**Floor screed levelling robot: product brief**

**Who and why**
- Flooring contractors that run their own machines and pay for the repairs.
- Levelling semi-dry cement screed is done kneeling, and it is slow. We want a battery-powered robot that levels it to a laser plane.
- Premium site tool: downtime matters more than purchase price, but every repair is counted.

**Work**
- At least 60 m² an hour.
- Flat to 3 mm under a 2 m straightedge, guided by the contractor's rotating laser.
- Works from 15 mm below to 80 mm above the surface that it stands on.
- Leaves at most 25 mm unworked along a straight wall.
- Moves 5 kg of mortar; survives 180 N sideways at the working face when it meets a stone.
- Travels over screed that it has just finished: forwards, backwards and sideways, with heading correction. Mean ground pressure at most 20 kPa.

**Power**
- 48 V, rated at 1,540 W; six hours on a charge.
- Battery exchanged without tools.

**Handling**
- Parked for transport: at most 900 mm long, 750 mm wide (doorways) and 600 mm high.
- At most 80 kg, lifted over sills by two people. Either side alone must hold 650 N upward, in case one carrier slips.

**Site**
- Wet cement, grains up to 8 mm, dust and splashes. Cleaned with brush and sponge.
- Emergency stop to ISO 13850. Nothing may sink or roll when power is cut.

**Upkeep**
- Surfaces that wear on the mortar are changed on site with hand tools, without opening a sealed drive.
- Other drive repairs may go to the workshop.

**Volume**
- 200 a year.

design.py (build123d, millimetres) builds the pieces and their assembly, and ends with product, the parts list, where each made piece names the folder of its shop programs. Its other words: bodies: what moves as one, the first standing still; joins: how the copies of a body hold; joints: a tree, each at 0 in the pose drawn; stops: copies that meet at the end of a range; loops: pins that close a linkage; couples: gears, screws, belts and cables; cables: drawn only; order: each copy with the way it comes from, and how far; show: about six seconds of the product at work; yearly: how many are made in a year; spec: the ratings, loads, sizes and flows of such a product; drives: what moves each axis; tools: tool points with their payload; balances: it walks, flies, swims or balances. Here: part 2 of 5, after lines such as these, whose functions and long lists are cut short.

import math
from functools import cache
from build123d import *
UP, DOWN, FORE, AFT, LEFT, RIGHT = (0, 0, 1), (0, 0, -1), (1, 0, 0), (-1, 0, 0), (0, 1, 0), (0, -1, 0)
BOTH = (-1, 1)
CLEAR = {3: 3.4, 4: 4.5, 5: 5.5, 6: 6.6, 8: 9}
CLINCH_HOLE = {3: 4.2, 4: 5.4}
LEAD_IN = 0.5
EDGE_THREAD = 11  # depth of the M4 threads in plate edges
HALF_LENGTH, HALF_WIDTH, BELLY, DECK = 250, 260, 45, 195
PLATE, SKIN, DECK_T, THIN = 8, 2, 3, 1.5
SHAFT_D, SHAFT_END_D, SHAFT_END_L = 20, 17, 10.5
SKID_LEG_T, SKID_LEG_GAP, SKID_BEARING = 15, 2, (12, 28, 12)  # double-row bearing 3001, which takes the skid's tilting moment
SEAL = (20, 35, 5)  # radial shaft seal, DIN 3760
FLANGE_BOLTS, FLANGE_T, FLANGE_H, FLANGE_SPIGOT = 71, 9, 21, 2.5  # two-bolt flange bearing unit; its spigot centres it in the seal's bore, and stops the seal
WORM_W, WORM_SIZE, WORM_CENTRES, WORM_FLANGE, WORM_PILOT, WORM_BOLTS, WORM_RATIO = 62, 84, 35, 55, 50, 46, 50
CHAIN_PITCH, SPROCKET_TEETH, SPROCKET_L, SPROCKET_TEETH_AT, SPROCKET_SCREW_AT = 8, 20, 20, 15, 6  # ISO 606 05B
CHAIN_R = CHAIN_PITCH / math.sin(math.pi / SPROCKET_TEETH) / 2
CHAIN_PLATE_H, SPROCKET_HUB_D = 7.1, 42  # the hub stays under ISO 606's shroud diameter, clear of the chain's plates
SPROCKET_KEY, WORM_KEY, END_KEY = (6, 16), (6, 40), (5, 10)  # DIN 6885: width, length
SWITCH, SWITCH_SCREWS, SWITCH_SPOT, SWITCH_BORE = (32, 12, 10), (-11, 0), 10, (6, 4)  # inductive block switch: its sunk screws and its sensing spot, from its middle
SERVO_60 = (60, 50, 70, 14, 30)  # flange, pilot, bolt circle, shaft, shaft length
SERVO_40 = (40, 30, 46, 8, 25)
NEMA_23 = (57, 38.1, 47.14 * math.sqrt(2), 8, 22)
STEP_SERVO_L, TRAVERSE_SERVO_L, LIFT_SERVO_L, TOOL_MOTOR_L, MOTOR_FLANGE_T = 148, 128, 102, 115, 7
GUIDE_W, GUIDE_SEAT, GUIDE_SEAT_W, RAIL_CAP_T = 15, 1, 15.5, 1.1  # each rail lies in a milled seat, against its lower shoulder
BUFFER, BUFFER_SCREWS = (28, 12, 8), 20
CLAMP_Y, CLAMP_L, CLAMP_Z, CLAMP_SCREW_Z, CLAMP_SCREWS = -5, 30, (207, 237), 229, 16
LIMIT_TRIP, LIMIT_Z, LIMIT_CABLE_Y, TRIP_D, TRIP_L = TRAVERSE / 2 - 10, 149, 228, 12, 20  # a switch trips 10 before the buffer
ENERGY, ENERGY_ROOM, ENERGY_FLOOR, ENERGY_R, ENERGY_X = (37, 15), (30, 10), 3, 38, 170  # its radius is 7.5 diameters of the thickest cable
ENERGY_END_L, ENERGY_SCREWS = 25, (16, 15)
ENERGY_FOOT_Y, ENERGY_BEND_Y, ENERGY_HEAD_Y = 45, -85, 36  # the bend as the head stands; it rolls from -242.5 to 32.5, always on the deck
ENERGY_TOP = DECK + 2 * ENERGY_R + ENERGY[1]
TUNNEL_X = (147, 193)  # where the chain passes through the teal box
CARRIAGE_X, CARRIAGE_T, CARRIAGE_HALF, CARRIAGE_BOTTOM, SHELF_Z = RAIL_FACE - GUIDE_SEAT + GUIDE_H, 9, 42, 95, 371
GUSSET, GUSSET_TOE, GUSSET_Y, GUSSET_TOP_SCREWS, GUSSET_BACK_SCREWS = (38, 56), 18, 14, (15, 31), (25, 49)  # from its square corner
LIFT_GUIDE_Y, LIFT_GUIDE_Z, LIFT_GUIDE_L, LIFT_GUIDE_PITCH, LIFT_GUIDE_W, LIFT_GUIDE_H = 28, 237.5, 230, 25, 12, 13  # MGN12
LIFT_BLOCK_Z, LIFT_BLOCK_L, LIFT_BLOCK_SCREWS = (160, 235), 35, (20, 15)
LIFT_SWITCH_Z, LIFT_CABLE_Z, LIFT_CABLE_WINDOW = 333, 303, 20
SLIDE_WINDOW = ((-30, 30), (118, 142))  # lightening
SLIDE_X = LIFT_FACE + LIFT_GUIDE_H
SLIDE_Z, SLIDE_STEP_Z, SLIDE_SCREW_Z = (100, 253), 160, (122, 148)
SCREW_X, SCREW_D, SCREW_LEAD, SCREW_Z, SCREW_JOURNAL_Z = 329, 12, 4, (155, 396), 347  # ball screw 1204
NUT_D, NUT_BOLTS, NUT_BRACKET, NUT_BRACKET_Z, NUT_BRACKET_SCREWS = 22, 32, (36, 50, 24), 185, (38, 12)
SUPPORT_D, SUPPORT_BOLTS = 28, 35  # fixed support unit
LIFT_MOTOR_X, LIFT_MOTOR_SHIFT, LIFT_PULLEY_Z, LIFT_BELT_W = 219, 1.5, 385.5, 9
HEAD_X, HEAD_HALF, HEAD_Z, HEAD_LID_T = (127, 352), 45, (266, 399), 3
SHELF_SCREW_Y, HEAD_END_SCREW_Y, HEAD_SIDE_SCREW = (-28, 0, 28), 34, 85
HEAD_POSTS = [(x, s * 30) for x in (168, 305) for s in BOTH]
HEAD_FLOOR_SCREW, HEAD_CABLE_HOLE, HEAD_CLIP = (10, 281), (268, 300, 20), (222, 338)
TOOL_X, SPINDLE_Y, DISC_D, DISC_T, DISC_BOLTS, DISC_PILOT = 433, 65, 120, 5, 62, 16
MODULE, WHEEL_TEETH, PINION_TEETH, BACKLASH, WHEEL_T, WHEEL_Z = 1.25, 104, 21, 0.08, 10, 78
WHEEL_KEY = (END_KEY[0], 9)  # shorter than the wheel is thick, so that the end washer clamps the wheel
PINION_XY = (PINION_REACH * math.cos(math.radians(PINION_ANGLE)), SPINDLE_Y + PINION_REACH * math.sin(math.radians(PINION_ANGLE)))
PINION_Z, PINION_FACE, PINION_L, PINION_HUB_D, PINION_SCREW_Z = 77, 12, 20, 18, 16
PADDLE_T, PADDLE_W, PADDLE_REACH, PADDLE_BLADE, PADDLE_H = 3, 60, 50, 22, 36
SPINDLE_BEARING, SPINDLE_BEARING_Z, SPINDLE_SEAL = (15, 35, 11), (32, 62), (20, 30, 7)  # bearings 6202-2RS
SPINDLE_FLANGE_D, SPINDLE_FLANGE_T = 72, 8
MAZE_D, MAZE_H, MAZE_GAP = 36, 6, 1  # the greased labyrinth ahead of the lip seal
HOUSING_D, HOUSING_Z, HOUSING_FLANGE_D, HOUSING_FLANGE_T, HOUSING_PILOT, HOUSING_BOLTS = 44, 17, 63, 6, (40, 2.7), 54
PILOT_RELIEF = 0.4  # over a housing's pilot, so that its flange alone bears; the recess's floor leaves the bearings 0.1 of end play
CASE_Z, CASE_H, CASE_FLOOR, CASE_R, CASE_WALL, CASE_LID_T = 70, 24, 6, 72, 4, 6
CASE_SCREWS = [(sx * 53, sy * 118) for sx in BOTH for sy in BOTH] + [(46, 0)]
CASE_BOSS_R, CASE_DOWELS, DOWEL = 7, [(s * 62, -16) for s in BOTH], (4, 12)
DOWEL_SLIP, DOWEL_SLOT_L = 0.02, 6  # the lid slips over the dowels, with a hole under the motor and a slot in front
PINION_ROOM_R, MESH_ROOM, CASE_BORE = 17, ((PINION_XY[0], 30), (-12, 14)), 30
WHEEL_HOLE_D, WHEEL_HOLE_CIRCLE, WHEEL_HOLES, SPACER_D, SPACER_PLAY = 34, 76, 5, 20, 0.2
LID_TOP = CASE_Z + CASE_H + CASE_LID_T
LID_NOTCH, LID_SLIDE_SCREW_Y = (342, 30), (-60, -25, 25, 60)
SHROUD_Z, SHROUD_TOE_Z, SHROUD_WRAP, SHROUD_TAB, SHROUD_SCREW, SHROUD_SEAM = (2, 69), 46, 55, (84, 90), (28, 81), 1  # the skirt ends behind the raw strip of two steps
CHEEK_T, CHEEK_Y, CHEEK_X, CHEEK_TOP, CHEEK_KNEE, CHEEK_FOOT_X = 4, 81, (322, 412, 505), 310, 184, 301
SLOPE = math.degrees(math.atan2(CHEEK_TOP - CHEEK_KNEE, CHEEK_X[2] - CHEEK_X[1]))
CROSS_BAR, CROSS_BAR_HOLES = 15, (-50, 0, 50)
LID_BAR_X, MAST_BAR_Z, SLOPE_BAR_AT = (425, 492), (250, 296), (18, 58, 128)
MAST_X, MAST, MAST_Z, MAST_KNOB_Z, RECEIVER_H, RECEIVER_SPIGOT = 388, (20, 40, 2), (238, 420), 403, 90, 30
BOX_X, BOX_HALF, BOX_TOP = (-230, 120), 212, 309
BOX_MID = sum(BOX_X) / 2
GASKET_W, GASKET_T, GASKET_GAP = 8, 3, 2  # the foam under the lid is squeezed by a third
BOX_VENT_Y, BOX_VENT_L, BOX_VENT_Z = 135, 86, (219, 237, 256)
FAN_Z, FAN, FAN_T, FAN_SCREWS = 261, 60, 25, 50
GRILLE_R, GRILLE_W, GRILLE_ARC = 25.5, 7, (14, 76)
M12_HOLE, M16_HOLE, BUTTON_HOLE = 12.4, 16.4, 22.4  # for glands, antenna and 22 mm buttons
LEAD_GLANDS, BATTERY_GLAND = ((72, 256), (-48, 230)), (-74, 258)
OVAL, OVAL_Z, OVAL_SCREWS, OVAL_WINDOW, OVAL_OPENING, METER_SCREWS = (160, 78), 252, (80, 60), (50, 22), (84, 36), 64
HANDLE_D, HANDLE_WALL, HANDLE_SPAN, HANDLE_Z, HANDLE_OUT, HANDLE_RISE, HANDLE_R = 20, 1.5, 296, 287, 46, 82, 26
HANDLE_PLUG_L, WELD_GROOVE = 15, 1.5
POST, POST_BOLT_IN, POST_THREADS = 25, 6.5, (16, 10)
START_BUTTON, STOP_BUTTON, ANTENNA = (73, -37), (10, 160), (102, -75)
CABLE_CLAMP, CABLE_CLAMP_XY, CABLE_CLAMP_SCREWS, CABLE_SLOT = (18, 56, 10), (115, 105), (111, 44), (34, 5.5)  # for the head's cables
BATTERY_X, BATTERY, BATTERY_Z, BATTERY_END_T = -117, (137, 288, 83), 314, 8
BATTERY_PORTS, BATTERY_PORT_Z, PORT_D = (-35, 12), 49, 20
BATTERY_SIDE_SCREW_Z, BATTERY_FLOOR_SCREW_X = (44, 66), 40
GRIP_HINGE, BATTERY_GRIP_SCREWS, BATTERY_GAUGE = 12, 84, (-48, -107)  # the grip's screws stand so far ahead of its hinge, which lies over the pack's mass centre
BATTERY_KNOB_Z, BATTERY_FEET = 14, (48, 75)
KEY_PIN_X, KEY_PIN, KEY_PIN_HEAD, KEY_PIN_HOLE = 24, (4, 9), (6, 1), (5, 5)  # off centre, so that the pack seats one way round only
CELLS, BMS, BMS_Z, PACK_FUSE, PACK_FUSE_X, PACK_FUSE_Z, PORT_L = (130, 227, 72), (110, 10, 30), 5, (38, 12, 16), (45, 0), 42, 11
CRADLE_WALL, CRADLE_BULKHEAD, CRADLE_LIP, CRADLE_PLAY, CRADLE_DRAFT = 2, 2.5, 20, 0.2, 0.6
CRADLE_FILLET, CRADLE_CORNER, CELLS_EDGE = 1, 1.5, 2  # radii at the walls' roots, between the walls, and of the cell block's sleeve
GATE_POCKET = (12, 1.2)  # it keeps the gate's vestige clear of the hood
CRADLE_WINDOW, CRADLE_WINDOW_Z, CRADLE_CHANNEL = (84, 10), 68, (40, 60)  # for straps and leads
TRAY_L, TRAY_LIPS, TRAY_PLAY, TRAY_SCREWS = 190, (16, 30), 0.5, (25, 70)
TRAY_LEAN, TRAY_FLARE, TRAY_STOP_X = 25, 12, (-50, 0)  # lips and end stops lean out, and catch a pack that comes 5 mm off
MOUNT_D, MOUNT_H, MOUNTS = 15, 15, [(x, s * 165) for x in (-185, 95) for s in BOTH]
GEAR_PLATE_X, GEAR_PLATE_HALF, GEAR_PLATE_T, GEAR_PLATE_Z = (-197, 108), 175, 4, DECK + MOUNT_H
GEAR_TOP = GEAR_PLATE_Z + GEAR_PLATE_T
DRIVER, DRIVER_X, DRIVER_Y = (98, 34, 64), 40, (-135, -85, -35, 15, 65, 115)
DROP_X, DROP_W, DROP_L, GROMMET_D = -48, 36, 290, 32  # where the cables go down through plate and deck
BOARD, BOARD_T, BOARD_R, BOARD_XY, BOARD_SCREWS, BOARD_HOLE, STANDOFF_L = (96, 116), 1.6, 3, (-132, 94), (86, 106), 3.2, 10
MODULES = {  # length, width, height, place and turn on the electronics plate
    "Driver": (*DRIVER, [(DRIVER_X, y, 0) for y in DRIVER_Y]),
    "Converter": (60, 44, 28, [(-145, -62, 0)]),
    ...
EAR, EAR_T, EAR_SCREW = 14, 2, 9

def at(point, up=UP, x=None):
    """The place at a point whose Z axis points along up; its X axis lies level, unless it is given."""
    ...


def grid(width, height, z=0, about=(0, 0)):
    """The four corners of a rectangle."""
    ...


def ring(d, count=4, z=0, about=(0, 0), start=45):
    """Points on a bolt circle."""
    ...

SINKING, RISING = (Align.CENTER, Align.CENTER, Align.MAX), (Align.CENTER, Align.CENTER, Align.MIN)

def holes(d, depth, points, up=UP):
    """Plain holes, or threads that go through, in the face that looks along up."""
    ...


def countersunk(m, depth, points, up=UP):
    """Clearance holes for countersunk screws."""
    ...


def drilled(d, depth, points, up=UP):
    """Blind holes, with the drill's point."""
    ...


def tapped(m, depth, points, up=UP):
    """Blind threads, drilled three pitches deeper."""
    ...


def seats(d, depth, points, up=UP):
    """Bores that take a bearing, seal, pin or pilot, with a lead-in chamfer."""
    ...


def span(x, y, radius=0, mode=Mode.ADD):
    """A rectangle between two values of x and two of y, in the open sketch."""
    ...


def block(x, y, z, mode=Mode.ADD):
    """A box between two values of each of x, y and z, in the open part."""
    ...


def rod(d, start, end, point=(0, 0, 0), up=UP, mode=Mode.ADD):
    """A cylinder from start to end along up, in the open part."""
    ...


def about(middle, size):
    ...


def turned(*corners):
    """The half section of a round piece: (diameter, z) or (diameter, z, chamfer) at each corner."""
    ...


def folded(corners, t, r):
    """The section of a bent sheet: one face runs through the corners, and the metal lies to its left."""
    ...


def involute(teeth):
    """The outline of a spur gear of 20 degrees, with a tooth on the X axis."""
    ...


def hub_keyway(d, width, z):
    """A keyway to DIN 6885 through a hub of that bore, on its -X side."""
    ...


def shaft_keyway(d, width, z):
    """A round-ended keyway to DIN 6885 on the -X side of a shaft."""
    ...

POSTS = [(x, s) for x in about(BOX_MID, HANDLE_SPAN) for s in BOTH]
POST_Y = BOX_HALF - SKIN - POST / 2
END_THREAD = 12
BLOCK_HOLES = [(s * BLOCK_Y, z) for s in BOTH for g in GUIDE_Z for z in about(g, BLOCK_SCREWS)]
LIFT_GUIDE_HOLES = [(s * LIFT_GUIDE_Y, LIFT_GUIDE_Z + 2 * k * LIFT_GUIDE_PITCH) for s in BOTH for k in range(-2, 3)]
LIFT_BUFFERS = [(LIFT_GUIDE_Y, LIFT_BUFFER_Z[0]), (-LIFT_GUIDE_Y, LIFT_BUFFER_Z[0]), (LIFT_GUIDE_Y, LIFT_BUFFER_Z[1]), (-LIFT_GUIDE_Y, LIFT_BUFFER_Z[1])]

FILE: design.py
LEDGE_Y, LEDGE_Z = (LIFT_GUIDE_Y + LIFT_GUIDE_W / 2, CARRIAGE_HALF), about(LIFT_GUIDE_Z, LIFT_GUIDE_L - 10)
GUSSET_BACK_HOLES = [(s * GUSSET_Y, SHELF_Z - down) for s in BOTH for down in GUSSET_BACK_SCREWS]
SHELF_HOLES = [(CARRIAGE_X + CARRIAGE_T / 2, y) for y in SHELF_SCREW_Y] + [(CARRIAGE_X - back, s * GUSSET_Y) for s in BOTH for back in GUSSET_TOP_SCREWS]


@cache
def make_carriage():
    """Rides on the cross rail's four blocks; the lift's rails lie on its milled face, each against a ledge"""
    t = CARRIAGE_T
    with BuildPart() as part:
        with BuildSketch():
            span(about(0, 2 * CARRIAGE_HALF), (CARRIAGE_BOTTOM, SHELF_Z))
            span(about(0, LIFT_CABLE_WINDOW), about(LIFT_CABLE_Z, LIFT_CABLE_WINDOW), 8, Mode.SUBTRACT)  # for the home switch's cable
        extrude(amount=t)
        for s in BOTH:
            block([s * y for y in LEDGE_Y], LEDGE_Z, (t, t + GUIDE_SEAT))
        countersunk(4, t, [(*p, t) for p in BLOCK_HOLES + GUSSET_BACK_HOLES])
        holes(4, t, [(y, CLAMP_SCREW_Z, t) for y in about(CLAMP_Y, CLAMP_SCREWS)])
        holes(3, t, [(*p, t) for p in LIFT_GUIDE_HOLES])
        holes(3, t, [(y, z, t) for middle, z in LIFT_BUFFERS for y in about(middle, BUFFER_SCREWS)])
        holes(3, t, [(0, LIFT_SWITCH_Z + z, t) for z in SWITCH_SCREWS])
        holes(4, t, [(s * HEAD_FLOOR_SCREW[0], HEAD_FLOOR_SCREW[1], t) for s in BOTH])
        holes(TRIP_D, t, [(0, LIMIT_Z, t)])  # for the screw that trips the limit switches
        tapped(4, EDGE_THREAD, [(y, SHELF_Z, t / 2) for y in SHELF_SCREW_Y], LEFT)
    return part.part


@cache
def make_gusset():
    """Two of these tie the shelf to the carriage's back, and take the moment of the ball screw's thrust"""
    length, height = GUSSET
    with BuildPart() as part:
        with BuildSketch():
            Polygon((0, 0), (-length, 0), (-length, -GUSSET_TOE), (-GUSSET_TOE, -height), (0, -height), align=None)
        extrude(amount=PLATE)
        tapped(4, EDGE_THREAD, [(-back, 0, PLATE / 2) for back in GUSSET_TOP_SCREWS], LEFT)
        tapped(4, EDGE_THREAD, [(0, -down, PLATE / 2) for down in GUSSET_BACK_SCREWS], FORE)
    return part.part


SHELF_X, SHELF_HALF = (HEAD_X[0] + SKIN, HEAD_X[1] - SKIN), HEAD_HALF - SKIN
HEAD_MID = sum(HEAD_X) / 2
HEAD_SCREW_Z = SHELF_Z + PLATE / 2
LIFT_MOTOR_HOLES = ring(SERVO_40[2], 2, 0, (LIFT_MOTOR_X, 0), 135)


@cache
def make_shelf():
    """Lies on the carriage's top; the ball screw hangs from it, and the lift servo slides in its slots to tension the belt"""
    with BuildPart() as part:
        with BuildSketch():
            span(SHELF_X, (-SHELF_HALF, SHELF_HALF), 3)
            with Locations((LIFT_MOTOR_X, 0)):
                SlotCenterToCenter(2 * LIFT_MOTOR_SHIFT, SERVO_40[1] + 0.5, mode=Mode.SUBTRACT)
            with Locations(*LIFT_MOTOR_HOLES):
                SlotCenterToCenter(2 * LIFT_MOTOR_SHIFT, CLEAR[4], mode=Mode.SUBTRACT)
        extrude(amount=PLATE)
        seats(SUPPORT_D, PLATE, [(SCREW_X, 0, 0)], DOWN)
        holes(4, PLATE, [(*p, 0) for p in HEAD_POSTS], DOWN)
        holes(3, PLATE, ring(SUPPORT_BOLTS, 4, 0, (SCREW_X, 0)), DOWN)
        holes(CLEAR[4], PLATE, [(*p, 0) for p in SHELF_HOLES], DOWN)
        for s, x in zip(BOTH, SHELF_X):
            tapped(4, EDGE_THREAD, [(x, k * HEAD_END_SCREW_Y, PLATE / 2) for k in BOTH], (s, 0, 0))
            tapped(4, EDGE_THREAD, [(HEAD_MID - s * HEAD_SIDE_SCREW, s * SHELF_HALF, PLATE / 2)], (0, s, 0))
    return part.part


def head_shell(s):
    """One side and one end of the teal box, about the box's middle."""
    x, y, gap = (HEAD_X[1] - HEAD_X[0]) / 2, HEAD_HALF, SKIN + 0.3
    with BuildPart() as part:
        extrude(Plane.XY.offset(HEAD_Z[0]) * folded([(-x, y - gap), (-x, -y), (x, -y)], SKIN, SKIN), amount=HEAD_Z[1] - HEAD_Z[0], dir=UP)
        with BuildSketch(Plane.XZ):
            span([s * (HEAD_MID - edge) for edge in TUNNEL_X], (HEAD_Z[0] - 10, ENERGY_TOP + 3 * SKIN), SKIN)
        extrude(amount=y, mode=Mode.SUBTRACT)
        holes(CLEAR[4], SKIN, [(-x, k * HEAD_END_SCREW_Y, HEAD_SCREW_Z) for k in BOTH], AFT)
        holes(CLEAR[4], SKIN, [(HEAD_SIDE_SCREW, -y, HEAD_SCREW_Z)], RIGHT)
        if s > 0:
            holes(HEAD_CABLE_HOLE[2], SKIN, [(HEAD_MID - HEAD_CABLE_HOLE[0], -y, HEAD_CABLE_HOLE[1])], RIGHT)
            holes(CLINCH_HOLE[4], SKIN, [(HEAD_MID - HEAD_CLIP[0], -y, HEAD_CLIP[1])], RIGHT)
    return part.part


@cache
def make_right_head_shell():
    return head_shell(-1)


@cache
def make_left_head_shell():
    """The lift's cables enter through it, and the tool's are clipped to it"""
    return head_shell(1)


@cache
def make_head_lid():
    with BuildPart() as part:
        with BuildSketch():
            span(HEAD_X, (-HEAD_HALF, HEAD_HALF), 2 * SKIN)
        extrude(amount=HEAD_LID_T)
        countersunk(4, HEAD_LID_T, [(*p, HEAD_LID_T) for p in HEAD_POSTS])
    return part.part


ENERGY_HEAD_HOLES = [(x, ENERGY_HEAD_Y + ENERGY_SCREWS[1]) for x in about(ENERGY_X, ENERGY_SCREWS[0])]


@cache
def make_head_floor():
    """Closes the teal box behind the carriage; it steps up over the energy chain, whose end hangs from its tongue"""
    with BuildPart() as part:
        corners = [(SHELF_X[0] + 3, ENERGY_TOP), (TUNNEL_X[1], ENERGY_TOP), (TUNNEL_X[1], HEAD_Z[0]), (CARRIAGE_X, HEAD_Z[0]), (CARRIAGE_X, HEAD_FLOOR_SCREW[1] + 9)]
        extrude(Plane.XZ * folded(corners, SKIN, SKIN), amount=CARRIAGE_HALF, both=True)
        with BuildSketch(Plane.XY.offset(ENERGY_TOP)):
            span(about(ENERGY_X, ENERGY_ROOM[0] + 2), (0, ENERGY_HEAD_Y + ENERGY_END_L), 3)
        extrude(amount=SKIN)
        holes(CLINCH_HOLE[4], SKIN, [(*p, ENERGY_TOP + SKIN) for p in ENERGY_HEAD_HOLES])
        holes(CLEAR[4], SKIN, [(CARRIAGE_X, s * HEAD_FLOOR_SCREW[0], HEAD_FLOOR_SCREW[1]) for s in BOTH], FORE)
    return part.part


LIFT_BLOCK_HOLES = [p[:2] for s in BOTH for z in LIFT_BLOCK_Z for p in grid(*LIFT_BLOCK_SCREWS, 0, (s * LIFT_GUIDE_Y, z))]
NUT_BRACKET_HOLES = [p[:2] for p in grid(*NUT_BRACKET_SCREWS, 0, (0, NUT_BRACKET_Z + NUT_BRACKET[2] / 2))]


@cache
def make_slide_plate():
    """Its narrow top rises into the teal box, and its wide foot carries the tool"""
    with BuildPart() as part:
        with BuildSketch():
            span(about(0, 2 * CARRIAGE_HALF), SLIDE_Z, 2)
            span((-CHEEK_Y, CHEEK_Y), (SLIDE_Z[0], SLIDE_STEP_Z))
            span(*SLIDE_WINDOW, 10, Mode.SUBTRACT)
        extrude(amount=PLATE)
        holes(CLEAR[3], PLATE, [(*p, PLATE) for p in LIFT_BLOCK_HOLES])
        countersunk(4, PLATE, [(*p, 0) for p in NUT_BRACKET_HOLES], DOWN)
        tapped(4, EDGE_THREAD, [(y, SLIDE_Z[0], PLATE / 2) for y in LID_SLIDE_SCREW_Y], RIGHT)
        for s in BOTH:
            tapped(4, EDGE_THREAD, [(s * CHEEK_Y, z, PLATE / 2) for z in SLIDE_SCREW_Z], (s, 0, 0))
    return part.part


@cache
def make_nut_bracket():
    """Holds the ball nut on the slide plate; its origin lies on the screw's axis"""
    length, width, height = NUT_BRACKET
    with BuildPart() as part:
        Box(length, width, height, align=RISING)
        seats(NUT_D, height, [(0, 0, height)])
        tapped(4, EDGE_THREAD, ring(NUT_BOLTS, 4, height))
        tapped(4, EDGE_THREAD, [(-length / 2, y, z - NUT_BRACKET_Z) for y, z in NUT_BRACKET_HOLES], AFT)
    return part.part


# ---------------------------------------------------------------- Tool
# Gear case and lid have their origin midway between the spindles.


def case_outline():
    SlotCenterToCenter(2 * SPINDLE_Y, 2 * CASE_R, rotation=90)
    with Locations(*CASE_SCREWS[:4]):
        Circle(CASE_BOSS_R)


def concave_corners(sketch):
    """Where the screw bosses leave the case's wall."""
    return [v for v in sketch.vertices() if abs(math.hypot(v.X, abs(v.Y) - SPINDLE_Y) - CASE_R) < 0.01 and abs(v.Y) > SPINDLE_Y + 30]


SHROUD_HOLES = {s: [(s * CASE_R, k * SHROUD_SCREW[0], SHROUD_SCREW[1]) for k in BOTH] for s in BOTH}


@cache
def make_gear_case():
    """Holds the two wheels and the pinion in grease; the spindle housings are piloted in its floor"""
    spindles = [(0, s * SPINDLE_Y) for s in BOTH]
    with BuildPart() as part:
        with BuildSketch() as plan:
            case_outline()
            fillet(concave_corners(plan), 8)
        extrude(amount=CASE_H)
        with BuildSketch(Plane.XY.offset(CASE_FLOOR)):
            with Locations(*spindles):
                Circle(CASE_R - CASE_WALL)
            with Locations(PINION_XY):
                Circle(PINION_ROOM_R)
            span(*MESH_ROOM)
        extrude(amount=CASE_H, mode=Mode.SUBTRACT)
        holes(CASE_BORE, CASE_FLOOR, [(*p, 0) for p in spindles], DOWN)
        seats(HOUSING_PILOT[0], HOUSING_PILOT[1] + PILOT_RELIEF, [(*p, 0) for p in spindles], DOWN)
        holes(4, CASE_FLOOR, [q for p in spindles for q in ring(HOUSING_BOLTS, 4, 0, p)], DOWN)
        tapped(4, EDGE_THREAD, [(*p, CASE_H) for p in CASE_SCREWS])
        holes(DOWEL[0], DOWEL[1] - CASE_LID_T + 3, [(*p, CASE_H) for p in CASE_DOWELS])
        for s in BOTH:
            tapped(4, 9, [(x, y, z - CASE_Z) for x, y, z in SHROUD_HOLES[s]], (s, 0, 0))
    return part.part


@cache
def make_tool_shroud():
    """Rings both rotors. Behind them it comes down to the screed, and keeps their throw off the finished floor and the guides;
    at the flanks and ahead it is a toe guard, which the raw mortar passes under"""
    far, wrap = 2 * CASE_R, math.radians(SHROUD_WRAP)
    with BuildPart() as part:
        with BuildSketch(Plane.XY.offset(SHROUD_Z[0])):
            SlotCenterToCenter(2 * SPINDLE_Y, 2 * (CASE_R + THIN), rotation=90)
            SlotCenterToCenter(2 * SPINDLE_Y, 2 * CASE_R, rotation=90, mode=Mode.SUBTRACT)
        extrude(amount=SHROUD_Z[1] - SHROUD_Z[0])
        with BuildSketch():
            left = [(0, SPINDLE_Y), (-far * math.cos(wrap), SPINDLE_Y + far * math.sin(wrap)), (far, SPINDLE_Y + far)]
            Polygon(*[(x, -y) for x, y in left], *left[::-1], align=None)
        extrude(amount=SHROUD_TOE_Z, mode=Mode.SUBTRACT)
        for s in BOTH:
            with BuildSketch(Plane.YZ.offset(s * CASE_R)):
                span(about(0, SHROUD_TAB[0]), (SHROUD_TOE_Z, SHROUD_TAB[1]), 5)
            extrude(amount=s * THIN)
            holes(CLEAR[4], THIN, SHROUD_HOLES[s], (-s, 0, 0))
        block((0, far), about(0, SHROUD_SEAM), (0, SHROUD_TAB[1]), Mode.SUBTRACT)
    return part.part


LID_BAR_HOLES = [(x - TOOL_X, y) for x in LID_BAR_X for y in CROSS_BAR_HOLES[::2]]
LID_SLIDE_HOLES = [(SLIDE_X + PLATE / 2 - TOOL_X, y) for y in LID_SLIDE_SCREW_Y]


@cache
def make_gear_lid():
    """Closes the gear case on a bead of sealant, carries the tool motor, and reaches back under the slide plate"""
    rear = SLIDE_X - 2 - TOOL_X
    with BuildPart() as part:
        with BuildSketch() as plan:
            case_outline()
            fillet(concave_corners(plan), 8)
            span((rear, 0), (-CHEEK_Y - CHEEK_T, CHEEK_Y + CHEEK_T), 3)
            span((rear - 10, LID_NOTCH[0] - TOOL_X), about(0, LID_NOTCH[1]), 6, Mode.SUBTRACT)
            with Locations(CASE_DOWELS[1]):
                SlotOverall(DOWEL_SLOT_L, DOWEL[0] + DOWEL_SLIP, mode=Mode.SUBTRACT)
        extrude(amount=CASE_LID_T)
        seats(NEMA_23[1], CASE_LID_T, [(*PINION_XY, CASE_LID_T)])
        holes(4, CASE_LID_T, ring(NEMA_23[2], 4, CASE_LID_T, PINION_XY))
        holes(CLEAR[4], CASE_LID_T, [(*p, CASE_LID_T) for p in CASE_SCREWS])
        holes(DOWEL[0] + DOWEL_SLIP, CASE_LID_T, [(*CASE_DOWELS[0], CASE_LID_T)])
        countersunk(4, CASE_LID_T, [(*p, 0) for p in LID_BAR_HOLES + LID_SLIDE_HOLES], DOWN)
    return part.part


@cache
def make_spindle_housing():
    """One bore takes both 6202 bearings, above a lip seal; its skirt reaches down over the spindle's boss"""
    top, flange, bearing, skirt = CASE_Z + HOUSING_PILOT[1], CASE_Z - HOUSING_FLANGE_T, SPINDLE_BEARING_Z[0], HOUSING_Z + MAZE_H
    with BuildPart() as part:
        revolve(turned(
            (MAZE_D + MAZE_GAP, HOUSING_Z, LEAD_IN), (HOUSING_D, HOUSING_Z, LEAD_IN), (HOUSING_D, flange), (HOUSING_FLANGE_D, flange, LEAD_IN), (HOUSING_FLANGE_D, CASE_Z),
            (HOUSING_PILOT[0] - 0.03, CASE_Z), (HOUSING_PILOT[0] - 0.03, top, LEAD_IN), (SPINDLE_BEARING[1], top, LEAD_IN), (SPINDLE_BEARING[1], bearing), (SPINDLE_SEAL[1], bearing),
            (SPINDLE_SEAL[1], skirt, LEAD_IN), (MAZE_D + MAZE_GAP, skirt),
        ), Axis.Z)
        holes(CLEAR[4], HOUSING_FLANGE_T, ring(HOUSING_BOLTS, 4, CASE_Z))
    return part.part


SPINDLE_FOOT = DISC_T + PADDLE_T
SEAL_TRACK_Z = (SPINDLE_FOOT + SPINDLE_FLANGE_T + MAZE_H, SPINDLE_BEARING_Z[0])
DISC_HOLES = about(0, DISC_BOLTS)
DISC_SCREW_L = SPINDLE_FOOT + SPINDLE_FLANGE_T
SPINDLE_TOP = WHEEL_Z + WHEEL_T - 0.5
WHEEL_KEY_Z = WHEEL_Z + WHEEL_T / 2


@cache
def make_spindle():
    """Its flange carries the disc and flings mortar off the labyrinth; the seal's track is hardened and ground"""
    d, flange, (boss, bearing) = SPINDLE_BEARING[0], SPINDLE_FOOT + SPINDLE_FLANGE_T, SEAL_TRACK_Z
    with BuildPart() as part:
        revolve(turned(
            (0, 0.5), (DISC_PILOT - 0.05, 0.5, LEAD_IN), (DISC_PILOT - 0.05, SPINDLE_FOOT), (SPINDLE_FLANGE_D, SPINDLE_FOOT), (SPINDLE_FLANGE_D, flange, LEAD_IN),
            (MAZE_D, flange), (MAZE_D, boss, LEAD_IN), (SPINDLE_SEAL[0], boss), (SPINDLE_SEAL[0], bearing, LEAD_IN), (d, bearing), (d, SPINDLE_TOP, LEAD_IN), (0, SPINDLE_TOP),
        ), Axis.Z)
        tapped(5, END_THREAD, [(0, 0, SPINDLE_TOP)])
        shaft_keyway(d, END_KEY[0], (WHEEL_KEY_Z - END_KEY[1] / 2 - END_KEY[0] / 2, SPINDLE_TOP + END_KEY[0]))
        holes(CLEAR[5], SPINDLE_FLANGE_T, [(x, 0, SPINDLE_FOOT) for x in DISC_HOLES], DOWN)
    return part.part


SPACER_L = SPINDLE_BEARING_Z[1] - SPINDLE_BEARING_Z[0] - SPINDLE_BEARING[2]
COLLAR_L = WHEEL_Z - SPINDLE_BEARING_Z[1] - SPINDLE_BEARING[2]


def sleeve(bore, outside, length):
    with BuildPart() as part:
        revolve(turned((bore, 0), (outside, 0), (outside, length, 0.3), (bore, length, 0.3)), Axis.Z)
    return part.part


@cache
def make_outer_spacer():
    """Between the outer rings of a spindle's bearings"""
    return sleeve(CASE_BORE, SPINDLE_BEARING[1] - SPACER_PLAY, SPACER_L)


@cache
def make_inner_spacer():
    """Between the inner rings"""
    return sleeve(SPINDLE_BEARING[0] + SPACER_PLAY, SPACER_D, SPACER_L)


@cache
def make_wheel_collar():
    """Between the upper bearing and the wheel"""
    return sleeve(SPINDLE_BEARING[0] + SPACER_PLAY, SPACER_D, COLLAR_L)


@cache
def make_gear_wheel():
    """Two of these mesh and turn the discs against each other"""
    with BuildPart() as part:
        extrude(involute(WHEEL_TEETH), amount=WHEEL_T, dir=UP)
        holes(WHEEL_HOLE_D, WHEEL_T, ring(WHEEL_HOLE_CIRCLE, WHEEL_HOLES, WHEEL_T, start=0))
        seats(SPINDLE_BEARING[0], WHEEL_T, [(0, 0, 0)], DOWN)
        hub_keyway(SPINDLE_BEARING[0], END_KEY[0], (0, WHEEL_T))
    return part.part


@cache
def make_pinion():
    """Its set screw bears on the flat of the tool motor's shaft"""
    with BuildPart() as part:
        extrude(involute(PINION_TEETH), amount=PINION_FACE, dir=UP)
        rod(PINION_HUB_D, PINION_FACE, PINION_L)
        fillet(part.faces().filter_by(Plane.XY).sort_by(Axis.Z)[1].inner_wires()[0].edges(), 1)
        seats(NEMA_23[3], PINION_L, [(0, 0, PINION_L)])
        holes(4, PINION_HUB_D / 2, [(PINION_HUB_D / 2, 0, PINION_SCREW_Z)], FORE)
    return part.part


@cache
def make_disc():
    """Its underside finishes the screed; two hexagon bolts hold it from above, where a spanner reaches them under the shroud"""
    with BuildPart() as part:
        Cylinder(DISC_D / 2, DISC_T, align=RISING)
        seats(DISC_PILOT, DISC_T, [(0, 0, DISC_T)])
        holes(5, DISC_T, [(x, 0, DISC_T) for x in DISC_HOLES])
    return part.part


@cache
def make_left_paddle():
    """Clamped on the disc that turns clockwise, seen from above, so that the leading flank runs forward; its two blades trail, and throw the surplus ahead"""
    half, zone = PADDLE_W / 2, 2 * PADDLE_T
    with BuildPart() as part:
        section = folded([(-half, PADDLE_H), (-half, 0), (half, 0), (half, PADDLE_H)], PADDLE_T, PADDLE_T)
        extrude(Plane.YZ * section, amount=PADDLE_REACH, both=True)
        for s in BOTH:
            block((s * (PADDLE_REACH - PADDLE_BLADE), -s * PADDLE_REACH), (-s * (half - zone), -s * half), (0, PADDLE_H), Mode.SUBTRACT)
        holes(DISC_PILOT + 0.4, PADDLE_T, [(0, 0, PADDLE_T)])
        holes(CLEAR[5], PADDLE_T, [(x, 0, PADDLE_T) for x in DISC_HOLES])
    return part.part


@cache
def make_right_paddle():
    """For the disc that turns counter-clockwise"""
    with BuildPart() as part:
        add(make_left_paddle())
        mirror(about=Plane.XZ, mode=Mode.REPLACE)
    return part.part


def on_slope(along, inside):
    """A point so far down the tool cover's slope, and so far under it."""
    c, s = math.cos(math.radians(SLOPE)), math.sin(math.radians(SLOPE))
    return CHEEK_X[1] + along * c - inside * s, CHEEK_TOP - along * s - inside * c


SLOPE_UP = (math.sin(math.radians(SLOPE)), 0, math.cos(math.radians(SLOPE)))
MAST_REAR = MAST_X - MAST[0] / 2
CROSS_BARS = (  # x and z of the middle, and the way of the cross holes
    [(x, LID_TOP + CROSS_BAR / 2, UP) for x in LID_BAR_X]
    + [(MAST_REAR - CROSS_BAR / 2, z, FORE) for z in MAST_BAR_Z]
    + [(*on_slope(along, THIN + CROSS_BAR / 2), SLOPE_UP) for along in SLOPE_BAR_AT]
)
CHEEK_HOLES = [bar[:2] for bar in CROSS_BARS] + [(SLIDE_X + PLATE / 2, z) for z in SLIDE_SCREW_Z]


@cache
def make_cheek():
    """A sloping teal side of the tool."""
    rear, brow, front = CHEEK_X
    with BuildPart() as part:
        with BuildSketch() as side:
            Polygon((CHEEK_FOOT_X, LID_TOP), (front, LID_TOP), (front, CHEEK_KNEE), (brow, CHEEK_TOP), (rear, CHEEK_TOP), (rear, SLIDE_STEP_Z + rear - CHEEK_FOOT_X), (CHEEK_FOOT_X, SLIDE_STEP_Z), align=None)
            fillet(side.vertices(), 2 * THIN)
        extrude(amount=CHEEK_T)
        holes(CLEAR[4], CHEEK_T, [(*p, CHEEK_T) for p in CHEEK_HOLES])
    return part.part


@cache
def make_cross_bar():
    """Ties the cheeks together, and holds gear lid, mast or cover"""
    with BuildPart() as part:
        Box(2 * CHEEK_Y, CROSS_BAR, CROSS_BAR)
        holes(4, CROSS_BAR, [(x, 0, CROSS_BAR / 2) for x in CROSS_BAR_HOLES])
        for s in BOTH:
            tapped(4, EDGE_THREAD, [(s * CHEEK_Y, 0, 0)], (s, 0, 0))
    return part.part


TOOL_COVER_SCREWS = [(x, y, z) for x, z in (on_slope(along, 0) for along in SLOPE_BAR_AT) for y in CROSS_BAR_HOLES[::2]]


@cache
def make_tool_cover():
    """Top, slope and front between the cheeks; it is cut out round the teal box and the mast."""
    rear, brow, front = CHEEK_X
    with BuildPart() as part:
        corners = [(front, LID_TOP + 1), (front, CHEEK_KNEE), (brow, CHEEK_TOP), (rear, CHEEK_TOP)]
        extrude(Plane.XZ * folded(corners, THIN, THIN), amount=CHEEK_Y - 0.3, both=True)
        with BuildSketch(Plane.XY.offset(CHEEK_TOP)):
            span((rear - 10, HEAD_X[1] + 5), about(0, 2 * HEAD_HALF + 10), 3)
            span(about(MAST_X, MAST[0] + 1), about(0, MAST[1] + 1), 0.5)
        extrude(amount=-THIN, mode=Mode.SUBTRACT)
        holes(CLEAR[4], THIN, TOOL_COVER_SCREWS, SLOPE_UP)
    return part.part


@cache
def make_mast():
    """A tube that holds the laser receiver; a driver reaches its screws through the front wall."""
    depth, width, wall = MAST
    with BuildPart() as part:
        with BuildSketch(Plane.XY.offset(MAST_Z[0])):
            Rectangle(depth, width)
            Rectangle(depth - 2 * wall, width - 2 * wall, mode=Mode.SUBTRACT)
        extrude(amount=MAST_Z[1] - MAST_Z[0])
        holes(CLEAR[4], wall, [(-depth / 2, 0, z) for z in (*MAST_BAR_Z, MAST_KNOB_Z)], AFT)
        holes(9, wall, [(depth / 2, 0, z) for z in MAST_BAR_Z], FORE)
    return part.part


# ---------------------------------------------------------------- Control box, handles and battery

BOX_WALL_TOP = BOX_TOP - SKIN
OVAL_HOLES = grid(*OVAL_SCREWS, SKIN)
FAN_HOLES = [(BOX_X[0], y, z) for y, z, _ in grid(FAN_SCREWS, FAN_SCREWS, 0, (0, FAN_Z))]

@cache
def make_box_wall():
    """Rear and sides of the control box, with vents, fan grille and the openings behind the oval panels; it stands in a bead of sealant."""
    rear, front = BOX_X[0], BOX_X[1] - SKIN - GASKET_GAP
    with BuildPart() as part:
        corners = [(front, BOX_HALF), (rear, BOX_HALF), (rear, -BOX_HALF), (front, -BOX_HALF)]
        extrude(Plane.XY.offset(DECK) * folded(corners, SKIN, SKIN), amount=BOX_WALL_TOP - GASKET_GAP - DECK, dir=UP)
        with BuildSketch(Plane.YZ.offset(rear)):
            with Locations(*[(s * BOX_VENT_Y, z) for s in BOTH for z in BOX_VENT_Z]):
                SlotOverall(BOX_VENT_L, 5)
            with Locations((0, FAN_Z)):
                for k in range(4):
                    SlotArc(Edge.make_circle(GRILLE_R, start_angle=90 * k + GRILLE_ARC[0], end_angle=90 * k + GRILLE_ARC[1]), GRILLE_W)
        extrude(amount=SKIN, mode=Mode.SUBTRACT)
        holes(CLEAR[4], SKIN, FAN_HOLES, AFT)
        holes(M12_HOLE, SKIN, [(rear, *p) for p in LEAD_GLANDS], AFT)
        holes(M16_HOLE, SKIN, [(rear, *BATTERY_GLAND)], AFT)
        with BuildSketch(Plane.XZ):
            with Locations((BOX_MID, OVAL_Z)):
                RectangleRounded(*OVAL_OPENING, 4)
                with GridLocations(*OVAL_SCREWS, 2, 2):
                    Circle(CLINCH_HOLE[4] / 2)
            with Locations(*[(x, HANDLE_Z) for x in about(BOX_MID, HANDLE_SPAN)]):
                Circle(CLEAR[8] / 2)
        extrude(amount=BOX_HALF, both=True, mode=Mode.SUBTRACT)
    return part.part


TRAY_HOLES = grid(2 * TRAY_SCREWS[0], 2 * TRAY_SCREWS[1], 0, (BATTERY_X, 0))


@cache
def make_box_lid():
    """Top and front of the control box."""
    rear, front = BOX_X
    with BuildPart() as part:
        extrude(Plane.XZ * folded([(front, DECK + 0.5), (front, BOX_TOP), (rear, BOX_TOP)], SKIN, SKIN), amount=BOX_HALF, both=True)
        fillet(part.edges().filter_by(Axis.Z).group_by(Axis.X)[0], 2 * SKIN)
        block((front - SKIN, front), about(CABLE_CLAMP_XY[1], CABLE_CLAMP[1] + 1), (DECK, DECK + CABLE_CLAMP[2] + 0.5), Mode.SUBTRACT)
        holes(CLEAR[4], SKIN, [(x, s * POST_Y, BOX_TOP) for x, s in POSTS])
        holes(CLINCH_HOLE[4], SKIN, [(x, y, BOX_TOP) for x, y, _ in TRAY_HOLES])
        holes(BUTTON_HOLE, SKIN, [(*p, BOX_TOP) for p in (START_BUTTON, STOP_BUTTON)])
        holes(M12_HOLE, SKIN, [(*ANTENNA, BOX_TOP)])
    return part.part


@cache
def make_post():
    """Takes a handle's pull down to the deck; +Y is its outer side"""
    height = BOX_WALL_TOP - DECK
    with BuildPart() as part:
        Box(POST, POST, height, align=RISING)
        holes(CLEAR[8], POST, [(0, POST / 2, HANDLE_Z - DECK)], LEFT)
        tapped(6, POST_THREADS[0], [(0, -POST_BOLT_IN, 0)], DOWN)
        tapped(4, POST_THREADS[1], [(0, 0, height)])
    return part.part


@cache
def make_oval_panel():
    with BuildPart() as part:
        with BuildSketch():
            SlotOverall(*OVAL)
            RectangleRounded(*OVAL_WINDOW, 3, mode=Mode.SUBTRACT)
        extrude(amount=SKIN)
        holes(CLEAR[4], SKIN, OVAL_HOLES)
        holes(CLEAR[3], SKIN, [(x, 0, SKIN) for x in about(0, METER_SCREWS)])
    return part.part


@cache
def make_handle():
    """A polished tube: out of the box's side, up, and along it."""
    x = HANDLE_SPAN / 2
    with BuildPart() as part:
        with BuildLine() as path:
            FilletPolyline((-x, 0, 0), (-x, -HANDLE_OUT, 0), (-x, -HANDLE_OUT, HANDLE_RISE), (x, -HANDLE_OUT, HANDLE_RISE), (x, -HANDLE_OUT, 0), (x, 0, 0), radius=HANDLE_R)
        with BuildSketch(Plane(origin=(-x, 0, 0), z_dir=RIGHT)):
            Circle(HANDLE_D / 2)
            Circle(HANDLE_D / 2 - HANDLE_WALL, mode=Mode.SUBTRACT)
        sweep(path=path.wire())
    return part.part


@cache
def make_handle_plug():
    """The threaded end that is welded into a handle"""
    d = HANDLE_D - 2 * HANDLE_WALL - 0.2
    with BuildPart() as part:
        revolve(turned((8, 0), (d, 0, WELD_GROOVE), (d, HANDLE_PLUG_L, LEAD_IN), (8, HANDLE_PLUG_L)), Axis.Z)
    return part.part


MODULE_PLACES = {name: [Pos(x, y, GEAR_TOP) * Rot(0, 0, turn) for x, y, turn in m[3]] for name, m in MODULES.items()}
MODULE_SCREWS = [place * Pos(s * (MODULES[name][0] / 2 + EAR_SCREW), 0, EAR_T) for name in MODULES for place in MODULE_PLACES[name] for s in BOTH]


@cache
def make_electronics_plate():
    """Stands on four rubber mounts and carries drivers, power gear and controller"""
    with BuildPart() as part:
        with BuildSketch():
            span(GEAR_PLATE_X, (-GEAR_PLATE_HALF, GEAR_PLATE_HALF), 6)
            span(about(DROP_X, DROP_W), about((DRIVER_Y[0] + DRIVER_Y[-1]) / 2, DROP_L), 8, Mode.SUBTRACT)
        extrude(amount=GEAR_PLATE_T)
        holes(CLEAR[4], GEAR_PLATE_T, [(*p, GEAR_PLATE_T) for p in MOUNTS])
        holes(4, GEAR_PLATE_T, [(s.position.X, s.position.Y, GEAR_PLATE_T) for s in MODULE_SCREWS])
        holes(CLINCH_HOLE[3], GEAR_PLATE_T, grid(*BOARD_SCREWS, GEAR_PLATE_T, BOARD_XY))
    return part.part


@cache
def make_controller_board():
    """The bare board of the controller"""
    with BuildPart() as part:
        with BuildSketch():
            RectangleRounded(*BOARD, BOARD_R)
        extrude(amount=BOARD_T)
        holes(BOARD_HOLE, BOARD_T, grid(*BOARD_SCREWS, BOARD_T))
    return part.part


# The battery's pieces have their origin in the middle of its underside.
BATTERY_HALF, BATTERY_END_Y = BATTERY[0] / 2, BATTERY[1] / 2 - BATTERY_END_T / 2
BATTERY_SIDE_SCREWS = [(s, k * BATTERY_END_Y, z) for s in BOTH for k in BOTH for z in BATTERY_SIDE_SCREW_Z]
BATTERY_FLOOR_SCREWS = grid(2 * BATTERY_FLOOR_SCREW_X, 2 * BATTERY_END_Y)
BATTERY_GRIP_HOLES = [(GRIP_HINGE, y, BATTERY[2]) for y in about(0, BATTERY_GRIP_SCREWS)]
KEY_PINS = [(KEY_PIN_X, s * BATTERY_END_Y, 0) for s in BOTH]
BATTERY_BRIM = 1  # hood and floor stand past the end plates


@cache
def make_battery_hood():
    x, height = BATTERY_HALF, BATTERY[2]
    with BuildPart() as part:
        extrude(Plane.XZ * folded([(x, 0), (x, height), (-x, height), (-x, 0)], THIN, THIN), amount=BATTERY[1] / 2 + BATTERY_BRIM, both=True)
        for s in BOTH:
            holes(CLEAR[3], THIN, [(s * x, y, z) for side, y, z in BATTERY_SIDE_SCREWS if side == s], (s, 0, 0))
        holes(CLEAR[4], THIN, [(x, s * BATTERY_END_Y, BATTERY_KNOB_Z) for s in BOTH], FORE)
        holes(CLINCH_HOLE[4], THIN, BATTERY_GRIP_HOLES)
        holes(6, THIN, [(*BATTERY_GAUGE, height)])
    return part.part


@cache
def make_battery_floor():
    """Welded tight into the hood along both sides"""
    with BuildPart() as part:
        with BuildSketch():
            RectangleRounded(BATTERY[0] - 2 * THIN, BATTERY[1] + 2 * BATTERY_BRIM, 1)
        extrude(amount=THIN)
        holes(CLEAR[3], THIN, BATTERY_FLOOR_SCREWS, DOWN)
        holes(KEY_PIN_HOLE[0] + 1, THIN, KEY_PINS, DOWN)
    return part.part


@cache
def make_battery_end():
    """Its two M20 x 1.5 threads take key switch and power socket, or charging socket and vent; it is set into the case with sealant."""
    x, t = BATTERY_HALF - THIN, BATTERY_END_T
    with BuildPart() as part:
        with BuildSketch() as side:
            span((-x, x), (THIN, BATTERY[2] - THIN))
            fillet(side.vertices().group_by(Axis.Y)[-1], 2)
        extrude(amount=t)
        holes(PORT_D, t, [(p, BATTERY_PORT_Z, t) for p in BATTERY_PORTS])
        tapped(3, 9, [(s * BATTERY_FLOOR_SCREW_X, THIN, t / 2) for s in BOTH], RIGHT)
        drilled(*KEY_PIN_HOLE, [(KEY_PIN_X, THIN, t / 2)], RIGHT)
        tapped(4, 9, [(x, BATTERY_KNOB_Z, t / 2)], FORE)
        for s in BOTH:
            tapped(3, 9, [(s * x, z, t / 2) for z in BATTERY_SIDE_SCREW_Z], (s, 0, 0))
    return part.part


CELLS_Z = (THIN + CRADLE_WALL, THIN + CRADLE_WALL + CELLS[2])
BULKHEAD_Y = (CELLS[1] / 2, CELLS[1] / 2 + CRADLE_BULKHEAD)
LIP_TOP = CELLS_Z[1] + CRADLE_PLAY + CRADLE_WALL


@cache
def make_cell_cradle():
    """Its lip caps one end of the cell block, and holds it off the metal case on every side; its trough takes the wiring"""
    x, top, end = about(0, BATTERY[0] - 2 * (THIN + CRADLE_PLAY)), BATTERY[2] - THIN - CRADLE_PLAY, BATTERY[1] / 2 - BATTERY_END_T
    room, outside = about(0, CELLS[0] + CRADLE_PLAY), CRADLE_CORNER + CRADLE_WALL
    cell_side, wire_side = (Plane(at((0, y, 0), way)) for y, way in zip(BULKHEAD_Y, (RIGHT, LEFT)))
    with BuildPart() as part:
        with BuildSketch(wire_side):
            span(x, (THIN, top + outside), outside)
            span(room, (CELLS_Z[0], top), CRADLE_CORNER, Mode.SUBTRACT)
        extrude(amount=end - BULKHEAD_Y[1], taper=CRADLE_DRAFT)
        split(bisect_by=Plane(origin=(0, BULKHEAD_Y[1], LIP_TOP)).rotated((-CRADLE_DRAFT, 0, 0)), keep=Keep.BOTTOM)
        with BuildSketch(cell_side):
            span(x, (THIN, top), outside)
            span(about(0, GATE_POCKET[0]), about(top, 2 * GATE_POCKET[1]), CRADLE_FILLET, Mode.SUBTRACT)
            span(about(0, CRADLE_WINDOW[0]), about(CRADLE_WINDOW_Z, CRADLE_WINDOW[1]), CRADLE_WALL, Mode.SUBTRACT)
            for s in BOTH:
                span([s * edge for edge in CRADLE_CHANNEL], (LIP_TOP, top), mode=Mode.SUBTRACT)
        extrude(amount=-CRADLE_BULKHEAD)
        with BuildSketch(cell_side):
            span(x, (THIN, LIP_TOP), outside)
            span(room, (CELLS_Z[0], LIP_TOP - CRADLE_WALL), CRADLE_CORNER, Mode.SUBTRACT)
        extrude(amount=CRADLE_LIP, taper=CRADLE_DRAFT)
        fillet([part.edges().sort_by_distance((0, y, CELLS_Z[0]))[0] for y in BULKHEAD_Y], CRADLE_FILLET)  # the walls' roots, on round their corners
    return part.part


TRAY_FRONT, TRAY_SEAT = BATTERY_HALF + SKIN, BATTERY_Z - BOX_TOP


def leaning_lip(half):
    """The foot and the top of a lip that passes the pack's lower edge, which lies so far from its middle."""
    lean = math.radians(TRAY_LEAN)
    return [(half + TRAY_PLAY + SKIN / math.cos(lean) + (z - TRAY_SEAT) * math.tan(lean), z) for z in (0, TRAY_LIPS[0])]


@cache
def make_battery_tray():
    """Its lips and end stops lead the battery on to two pins; two knurled screws draw it against the front lip."""
    rear, end, half = leaning_lip(BATTERY_HALF), leaning_lip(BATTERY[1] / 2 + BATTERY_BRIM), BATTERY_END_Y + 8
    flare = (TRAY_FRONT + TRAY_FLARE * math.sin(math.radians(TRAY_LEAN)), TRAY_LIPS[1] + TRAY_FLARE * math.cos(math.radians(TRAY_LEAN)))
    with BuildPart() as part:
        extrude(Plane.XZ * folded([*[(-x, z) for x, z in rear[::-1]], (TRAY_FRONT, 0), (TRAY_FRONT, TRAY_LIPS[1]), flare], SKIN, SKIN), amount=half, both=True)
        for s in BOTH:
            block((-BATTERY[0], TRAY_STOP_X[0]), (s * TRAY_L / 2, s * half), (0, 2 * TRAY_LIPS[0]), Mode.SUBTRACT)
            block((TRAY_STOP_X[0], TRAY_STOP_X[1] + 3), (s * BATTERY_END_Y, s * half), (0, SKIN), Mode.SUBTRACT)
        stops = folded([*[(-y, z) for y, z in end[::-1]], *end], SKIN, SKIN)
        extrude(Plane.YZ.offset(TRAY_STOP_X[0]) * stops, amount=TRAY_STOP_X[1] - TRAY_STOP_X[0], dir=FORE)
        holes(CLEAR[4], SKIN, grid(2 * TRAY_SCREWS[0], 2 * TRAY_SCREWS[1], SKIN))
        holes(KEY_PIN[0], SKIN, KEY_PINS, DOWN)
        with Locations(*KEY_PINS):
            Cone(KEY_PIN_HEAD[0] / 2, KEY_PIN[0] / 2, KEY_PIN_HEAD[1], align=RISING, mode=Mode.SUBTRACT)
        holes(CLEAR[5], SKIN, [(TRAY_FRONT, s * BATTERY_END_Y, TRAY_SEAT + BATTERY_KNOB_Z) for s in BOTH], FORE)
    return part.part


# ---------------------------------------------------------------- Bought parts

KEY_SIZE = {"ISO4762": {3: 2.5, 4: 3, 5: 4, 6: 5, 8: 6}, "ISO4026": {4: 2, 5: 2.5, 12: 6}}
KEY_SIZE["ISO7380"] = KEY_SIZE["ISO10642"] = {3: 2, 4: 2.5, 5: 3, 6: 4, 8: 5}
CAP_HEAD, BUTTON_HEAD = {3: 5.5, 4: 7, 5: 8.5, 6: 10, 8: 13}, {3: 5.7, 4: 7.6, 5: 9.5, 6: 10.5, 8: 14}


def hexagon(across, start, end, mode=Mode.ADD):
    with BuildSketch(Plane.XY.offset(start)) as plan:
        RegularPolygon(across / 2, 6, major_radius=False)
    extrude(plan.sketch, amount=end - start, mode=mode)


@cache
def make_screw(standard, m, length):
    """A socket screw: cap head, button head, countersunk head or none."""
    top, head = 0, [(m, 0)]
    if standard == "ISO4762":
        top, head = m, [(m, 0), (CAP_HEAD[m], 0), (CAP_HEAD[m], m, 0.1 * m)]
    elif standard == "ISO7380":
        d, top = BUTTON_HEAD[m], 0.55 * m
        head = [(m, 0), (d, 0), (d, 0.15 * top), (0.9 * d, 0.42 * top), (0.7 * d, 0.75 * top), (0.42 * d, top)]
    elif standard == "ISO10642":
        head = [(m, -0.62 * m), (2.24 * m, 0)]
    with BuildPart() as part:
        revolve(turned((0, -length), (m, -length, 0.1 * m), *head, (0, top)), Axis.Z)
        hexagon(KEY_SIZE[standard][m], top - 0.42 * m, top, Mode.SUBTRACT)
    return part.part


@cache
def make_disc_screw():
    """A hexagon bolt M5; its tip lies flush in the disc's underside."""
    with BuildPart() as part:
        revolve(turned((0, -DISC_SCREW_L), (5, -DISC_SCREW_L, 0.5), (5, 0), (0, 0)), Axis.Z)
        hexagon(8, 0, 3.5)
    return part.part


SLIDE_SCREW_L = 11  # under its washer


@cache
def make_slide_screw():
    """A cap screw M3 x 12 with a captive spring washer, 1 thick."""
    with BuildPart() as part:
        add(make_screw("ISO4762", 3, SLIDE_SCREW_L + 1).moved(Pos(0, 0, 1)))
        rod(5.6, 0, 1)
    return part.part


@cache
def make_tube(bore, outside, length):
    """A bearing ring, seal, dowel or standoff."""
    with BuildPart() as part:
        rod(outside, 0, length)
        if bore:
            rod(bore, 0, length, mode=Mode.SUBTRACT)
    return part.part


@cache
def make_clinch_nut():
    with BuildPart() as part:
        revolve(turned((4, -0.9), (CLINCH_HOLE[4], -0.9), (CLINCH_HOLE[4], 0), (7.9, 0), (7.9, 2), (4, 2)), Axis.Z)
    return part.part


@cache
def make_nut(d, across, height):
    with BuildPart() as part:
        hexagon(across, 0, height)
        rod(d, 0, height, mode=Mode.SUBTRACT)
    return part.part


@cache
def make_gland(d, across, height):
    with BuildPart() as part:
        revolve(turned((0, -8), (d, -8), (d, 2), (0.8 * across, 3), (0.8 * across, 5.5), (1.12 * across, 5.5), (1.12 * across, height - 6), (1.06 * across, height - 4.9), (0.8 * across, height), (0, height)), Axis.Z)
        hexagon(across, 0, 3.5)
        rod(d - 6, -8, height, mode=Mode.SUBTRACT)
    return part.part


@cache
def make_key(width, length):
    """A parallel key to DIN 6885, on the floor of its keyway; the short ones have square ends."""
    with BuildPart() as part:
        with BuildSketch():
            Rectangle(length, width) if (width, length) in (END_KEY, WHEEL_KEY) else SlotOverall(length, width)
        extrude(amount=width)
    return part.part


@cache
def make_flange_bearing():
    with BuildPart() as part:
        with BuildSketch() as plan:
            Polygon((-44, -5), (0, -27), (44, -5), (44, 5), (0, 27), (-44, 5), align=None)
            fillet(plan.vertices().group_by(Axis.X)[1], 18)
        extrude(amount=FLANGE_T)
        rod(46, 0, 15)
        rod(SEAL[1] - 0.04, -FLANGE_SPIGOT, 0)
        rod(28.1, -FLANGE_SPIGOT, 15, mode=Mode.SUBTRACT)
        rod(32.1, 2.95, 12.05, mode=Mode.SUBTRACT)
        holes(CLEAR[6], FLANGE_T, [(x, 0, FLANGE_T) for x in about(0, FLANGE_BOLTS)])
    return part.part


RING_SCREW_AT = 18


@cache
def make_flange_ring():
    with BuildPart() as part:
        revolve(turned((SHAFT_D, 1), (28, 1), (28, 3), (32, 3), (32, 12), (28, 12), (28, FLANGE_H), (SHAFT_D, FLANGE_H)), Axis.Z)
        holes(4, 6, [(14, 0, RING_SCREW_AT)], FORE)
    return part.part


@cache
def make_skid_bearing():
    _, outside, width = SKID_BEARING
    with BuildPart() as part:
        rod(outside, 0, width)
        rod(17.04, 0, width, mode=Mode.SUBTRACT)
        rod(22.04, 1.48, width - 1.48, mode=Mode.SUBTRACT)
    return part.part


@cache
def make_skid_bearing_ring():
    """The inner ring, with both rows of balls as one band."""
    bore, _, width = SKID_BEARING
    with BuildPart() as part:
        rod(17, 0, width)
        rod(22, 1.5, width - 1.5)
        rod(bore, 0, width, mode=Mode.SUBTRACT)
    return part.part


@cache
def make_sprocket():
    with BuildPart() as part:
        with BuildSketch(Plane.XY.offset(SPROCKET_TEETH_AT)):
            Circle(CHAIN_R + 1.8)
            with PolarLocations(CHAIN_R, SPROCKET_TEETH):
                Circle(2.55, mode=Mode.SUBTRACT)
                Polygon((-0.87, -2.39), (2.5, -3.6), (2.5, 3.6), (-0.87, 2.39), align=None, mode=Mode.SUBTRACT)
        extrude(amount=1.4, both=True)
        rod(SPROCKET_HUB_D, 0, SPROCKET_L)
        rod(SHAFT_D, 0, SPROCKET_L, mode=Mode.SUBTRACT)
        hub_keyway(SHAFT_D, SPROCKET_KEY[0], (0, SPROCKET_L))
        holes(5, 12, [(-SPROCKET_HUB_D / 2, 0, SPROCKET_SCREW_AT)], AFT)
    return part.part


@cache
def make_chain(centres):
    """Its side plates are drawn as two bands, with rollers along the straight runs."""
    count = int((centres - 4 * CHAIN_PITCH) / CHAIN_PITCH)
    with BuildPart() as part:
        with BuildSketch(Plane.XY.offset(1.6), Plane.XY.offset(-3.1)):
            SlotCenterToCenter(centres, 2 * CHAIN_R + CHAIN_PLATE_H)
            SlotCenterToCenter(centres, 2 * CHAIN_R - CHAIN_PLATE_H, mode=Mode.SUBTRACT)
        extrude(amount=1.5)
        with GridLocations(CHAIN_PITCH, 2 * CHAIN_R, count, 2):
            Cylinder(2.5, 3.2)
    return part.part


def motor_threads(z, up):
    """The four M5 holes that take a 60 mm servo."""
    return [(p, up, 5, 10) for p in ring(SERVO_60[2], 4, z)]


WORM_MOTOR = at((WORM_FLANGE, WORM_CENTRES, 0), AFT, UP)
WORM_THREADS = [(p, (0, 0, s), 5, 12) for s in BOTH for p in grid(WORM_BOLTS, WORM_BOLTS, s * WORM_W / 2)]
WORM_THREADS += [((WORM_FLANGE, WORM_CENTRES + y, z), FORE, 5, 10) for y, z, _ in ring(SERVO_60[2])]


def thread_holes(threads):
    for point, up, m, depth in threads:
        holes(m, depth, [point], up)


@cache
def make_worm_case():
    """Its output lies along Z, its input along X; either face can be screwed to a wall."""
    worm = (0, WORM_CENTRES, 0)
    with BuildPart() as part:
        with BuildSketch():
            RectangleRounded(WORM_SIZE, WORM_SIZE, 12)
        extrude(amount=WORM_W / 2, both=True)
        rod(WORM_PILOT - 0.04, -WORM_W / 2 - 2, WORM_W / 2 + 2)
        rod(46, -WORM_SIZE / 2, WORM_FLANGE - 5, worm, FORE)
        block((WORM_FLANGE - 11, WORM_FLANGE), about(WORM_CENTRES, SERVO_60[0]), about(0, SERVO_60[0]))
        rod(30.1, -WORM_W, WORM_W, mode=Mode.SUBTRACT)
        rod(57, -8.1, 8.1, mode=Mode.SUBTRACT)
        rod(13.7, -35.1, 22, worm, FORE, Mode.SUBTRACT)
        rod(22.1, 21.9, WORM_FLANGE, worm, FORE, Mode.SUBTRACT)
        rod(SERVO_60[1], WORM_FLANGE - 3.5, WORM_FLANGE, worm, FORE, Mode.SUBTRACT)
        thread_holes(WORM_THREADS)
    return part.part


@cache
def make_worm_wheel():
    with BuildPart() as part:
        rod(30, -WORM_W / 2 - 2, WORM_W / 2 + 2)
        rod(56, -8, 8)
        rod(SHAFT_D, -WORM_W, WORM_W, mode=Mode.SUBTRACT)
        hub_keyway(SHAFT_D, WORM_KEY[0], (-WORM_W, WORM_W))
    return part.part


def input_bore():
    """Takes the keyed shaft of a 60 mm servo whose flange lies at Z = 0."""
    rod(SERVO_60[3], 0, SERVO_60[4] + 0.5, mode=Mode.SUBTRACT)
    hub_keyway(SERVO_60[3], 5, (0, SERVO_60[4]))


@cache
def make_worm():
    with BuildPart() as part:
        rod(22, 4, 33)
        rod(13.6, 33, WORM_FLANGE + 35)
        input_bore()
    return part.part


@cache
def make_motor(frame, length, m, screws=4):
    """A motor's case: flange at Z = 0, body behind it with room for its screws, brake and encoder cap, and two plugs on +Y."""
    size, pilot, bolts, shaft, _ = frame
    with BuildPart() as part:
        with BuildSketch():
            RectangleRounded(size, size, 3)
        extrude(amount=-MOTOR_FLANGE_T)
        with BuildSketch(Plane.XY.offset(-MOTOR_FLANGE_T)):
            RectangleRounded(size, size, 3)
            with Locations(*[p[:2] for p in ring(bolts + 12)]):
                RectangleRounded(2 * m + 9, 2 * m + 9, 4, mode=Mode.SUBTRACT)
        extrude(amount=MOTOR_FLANGE_T + 20 - length)
        rod(0.8 * size, 20 - length, -length)
        rod(pilot - 0.04, 0, 2.5)
        block((-8, 8), (0, size / 2 + 12), (24 - length, 44 - length))
        block((-6, 6), (0, size / 2 + 8), (2 - length, 16 - length))
        rod(shaft + 0.1, 29.9 - length, 3, mode=Mode.SUBTRACT)
        rod(size / 2 + 0.2, 39.9 - length, -14.9, mode=Mode.SUBTRACT)
        holes(CLEAR[m], MOTOR_FLANGE_T, ring(bolts, screws))
    return part.part
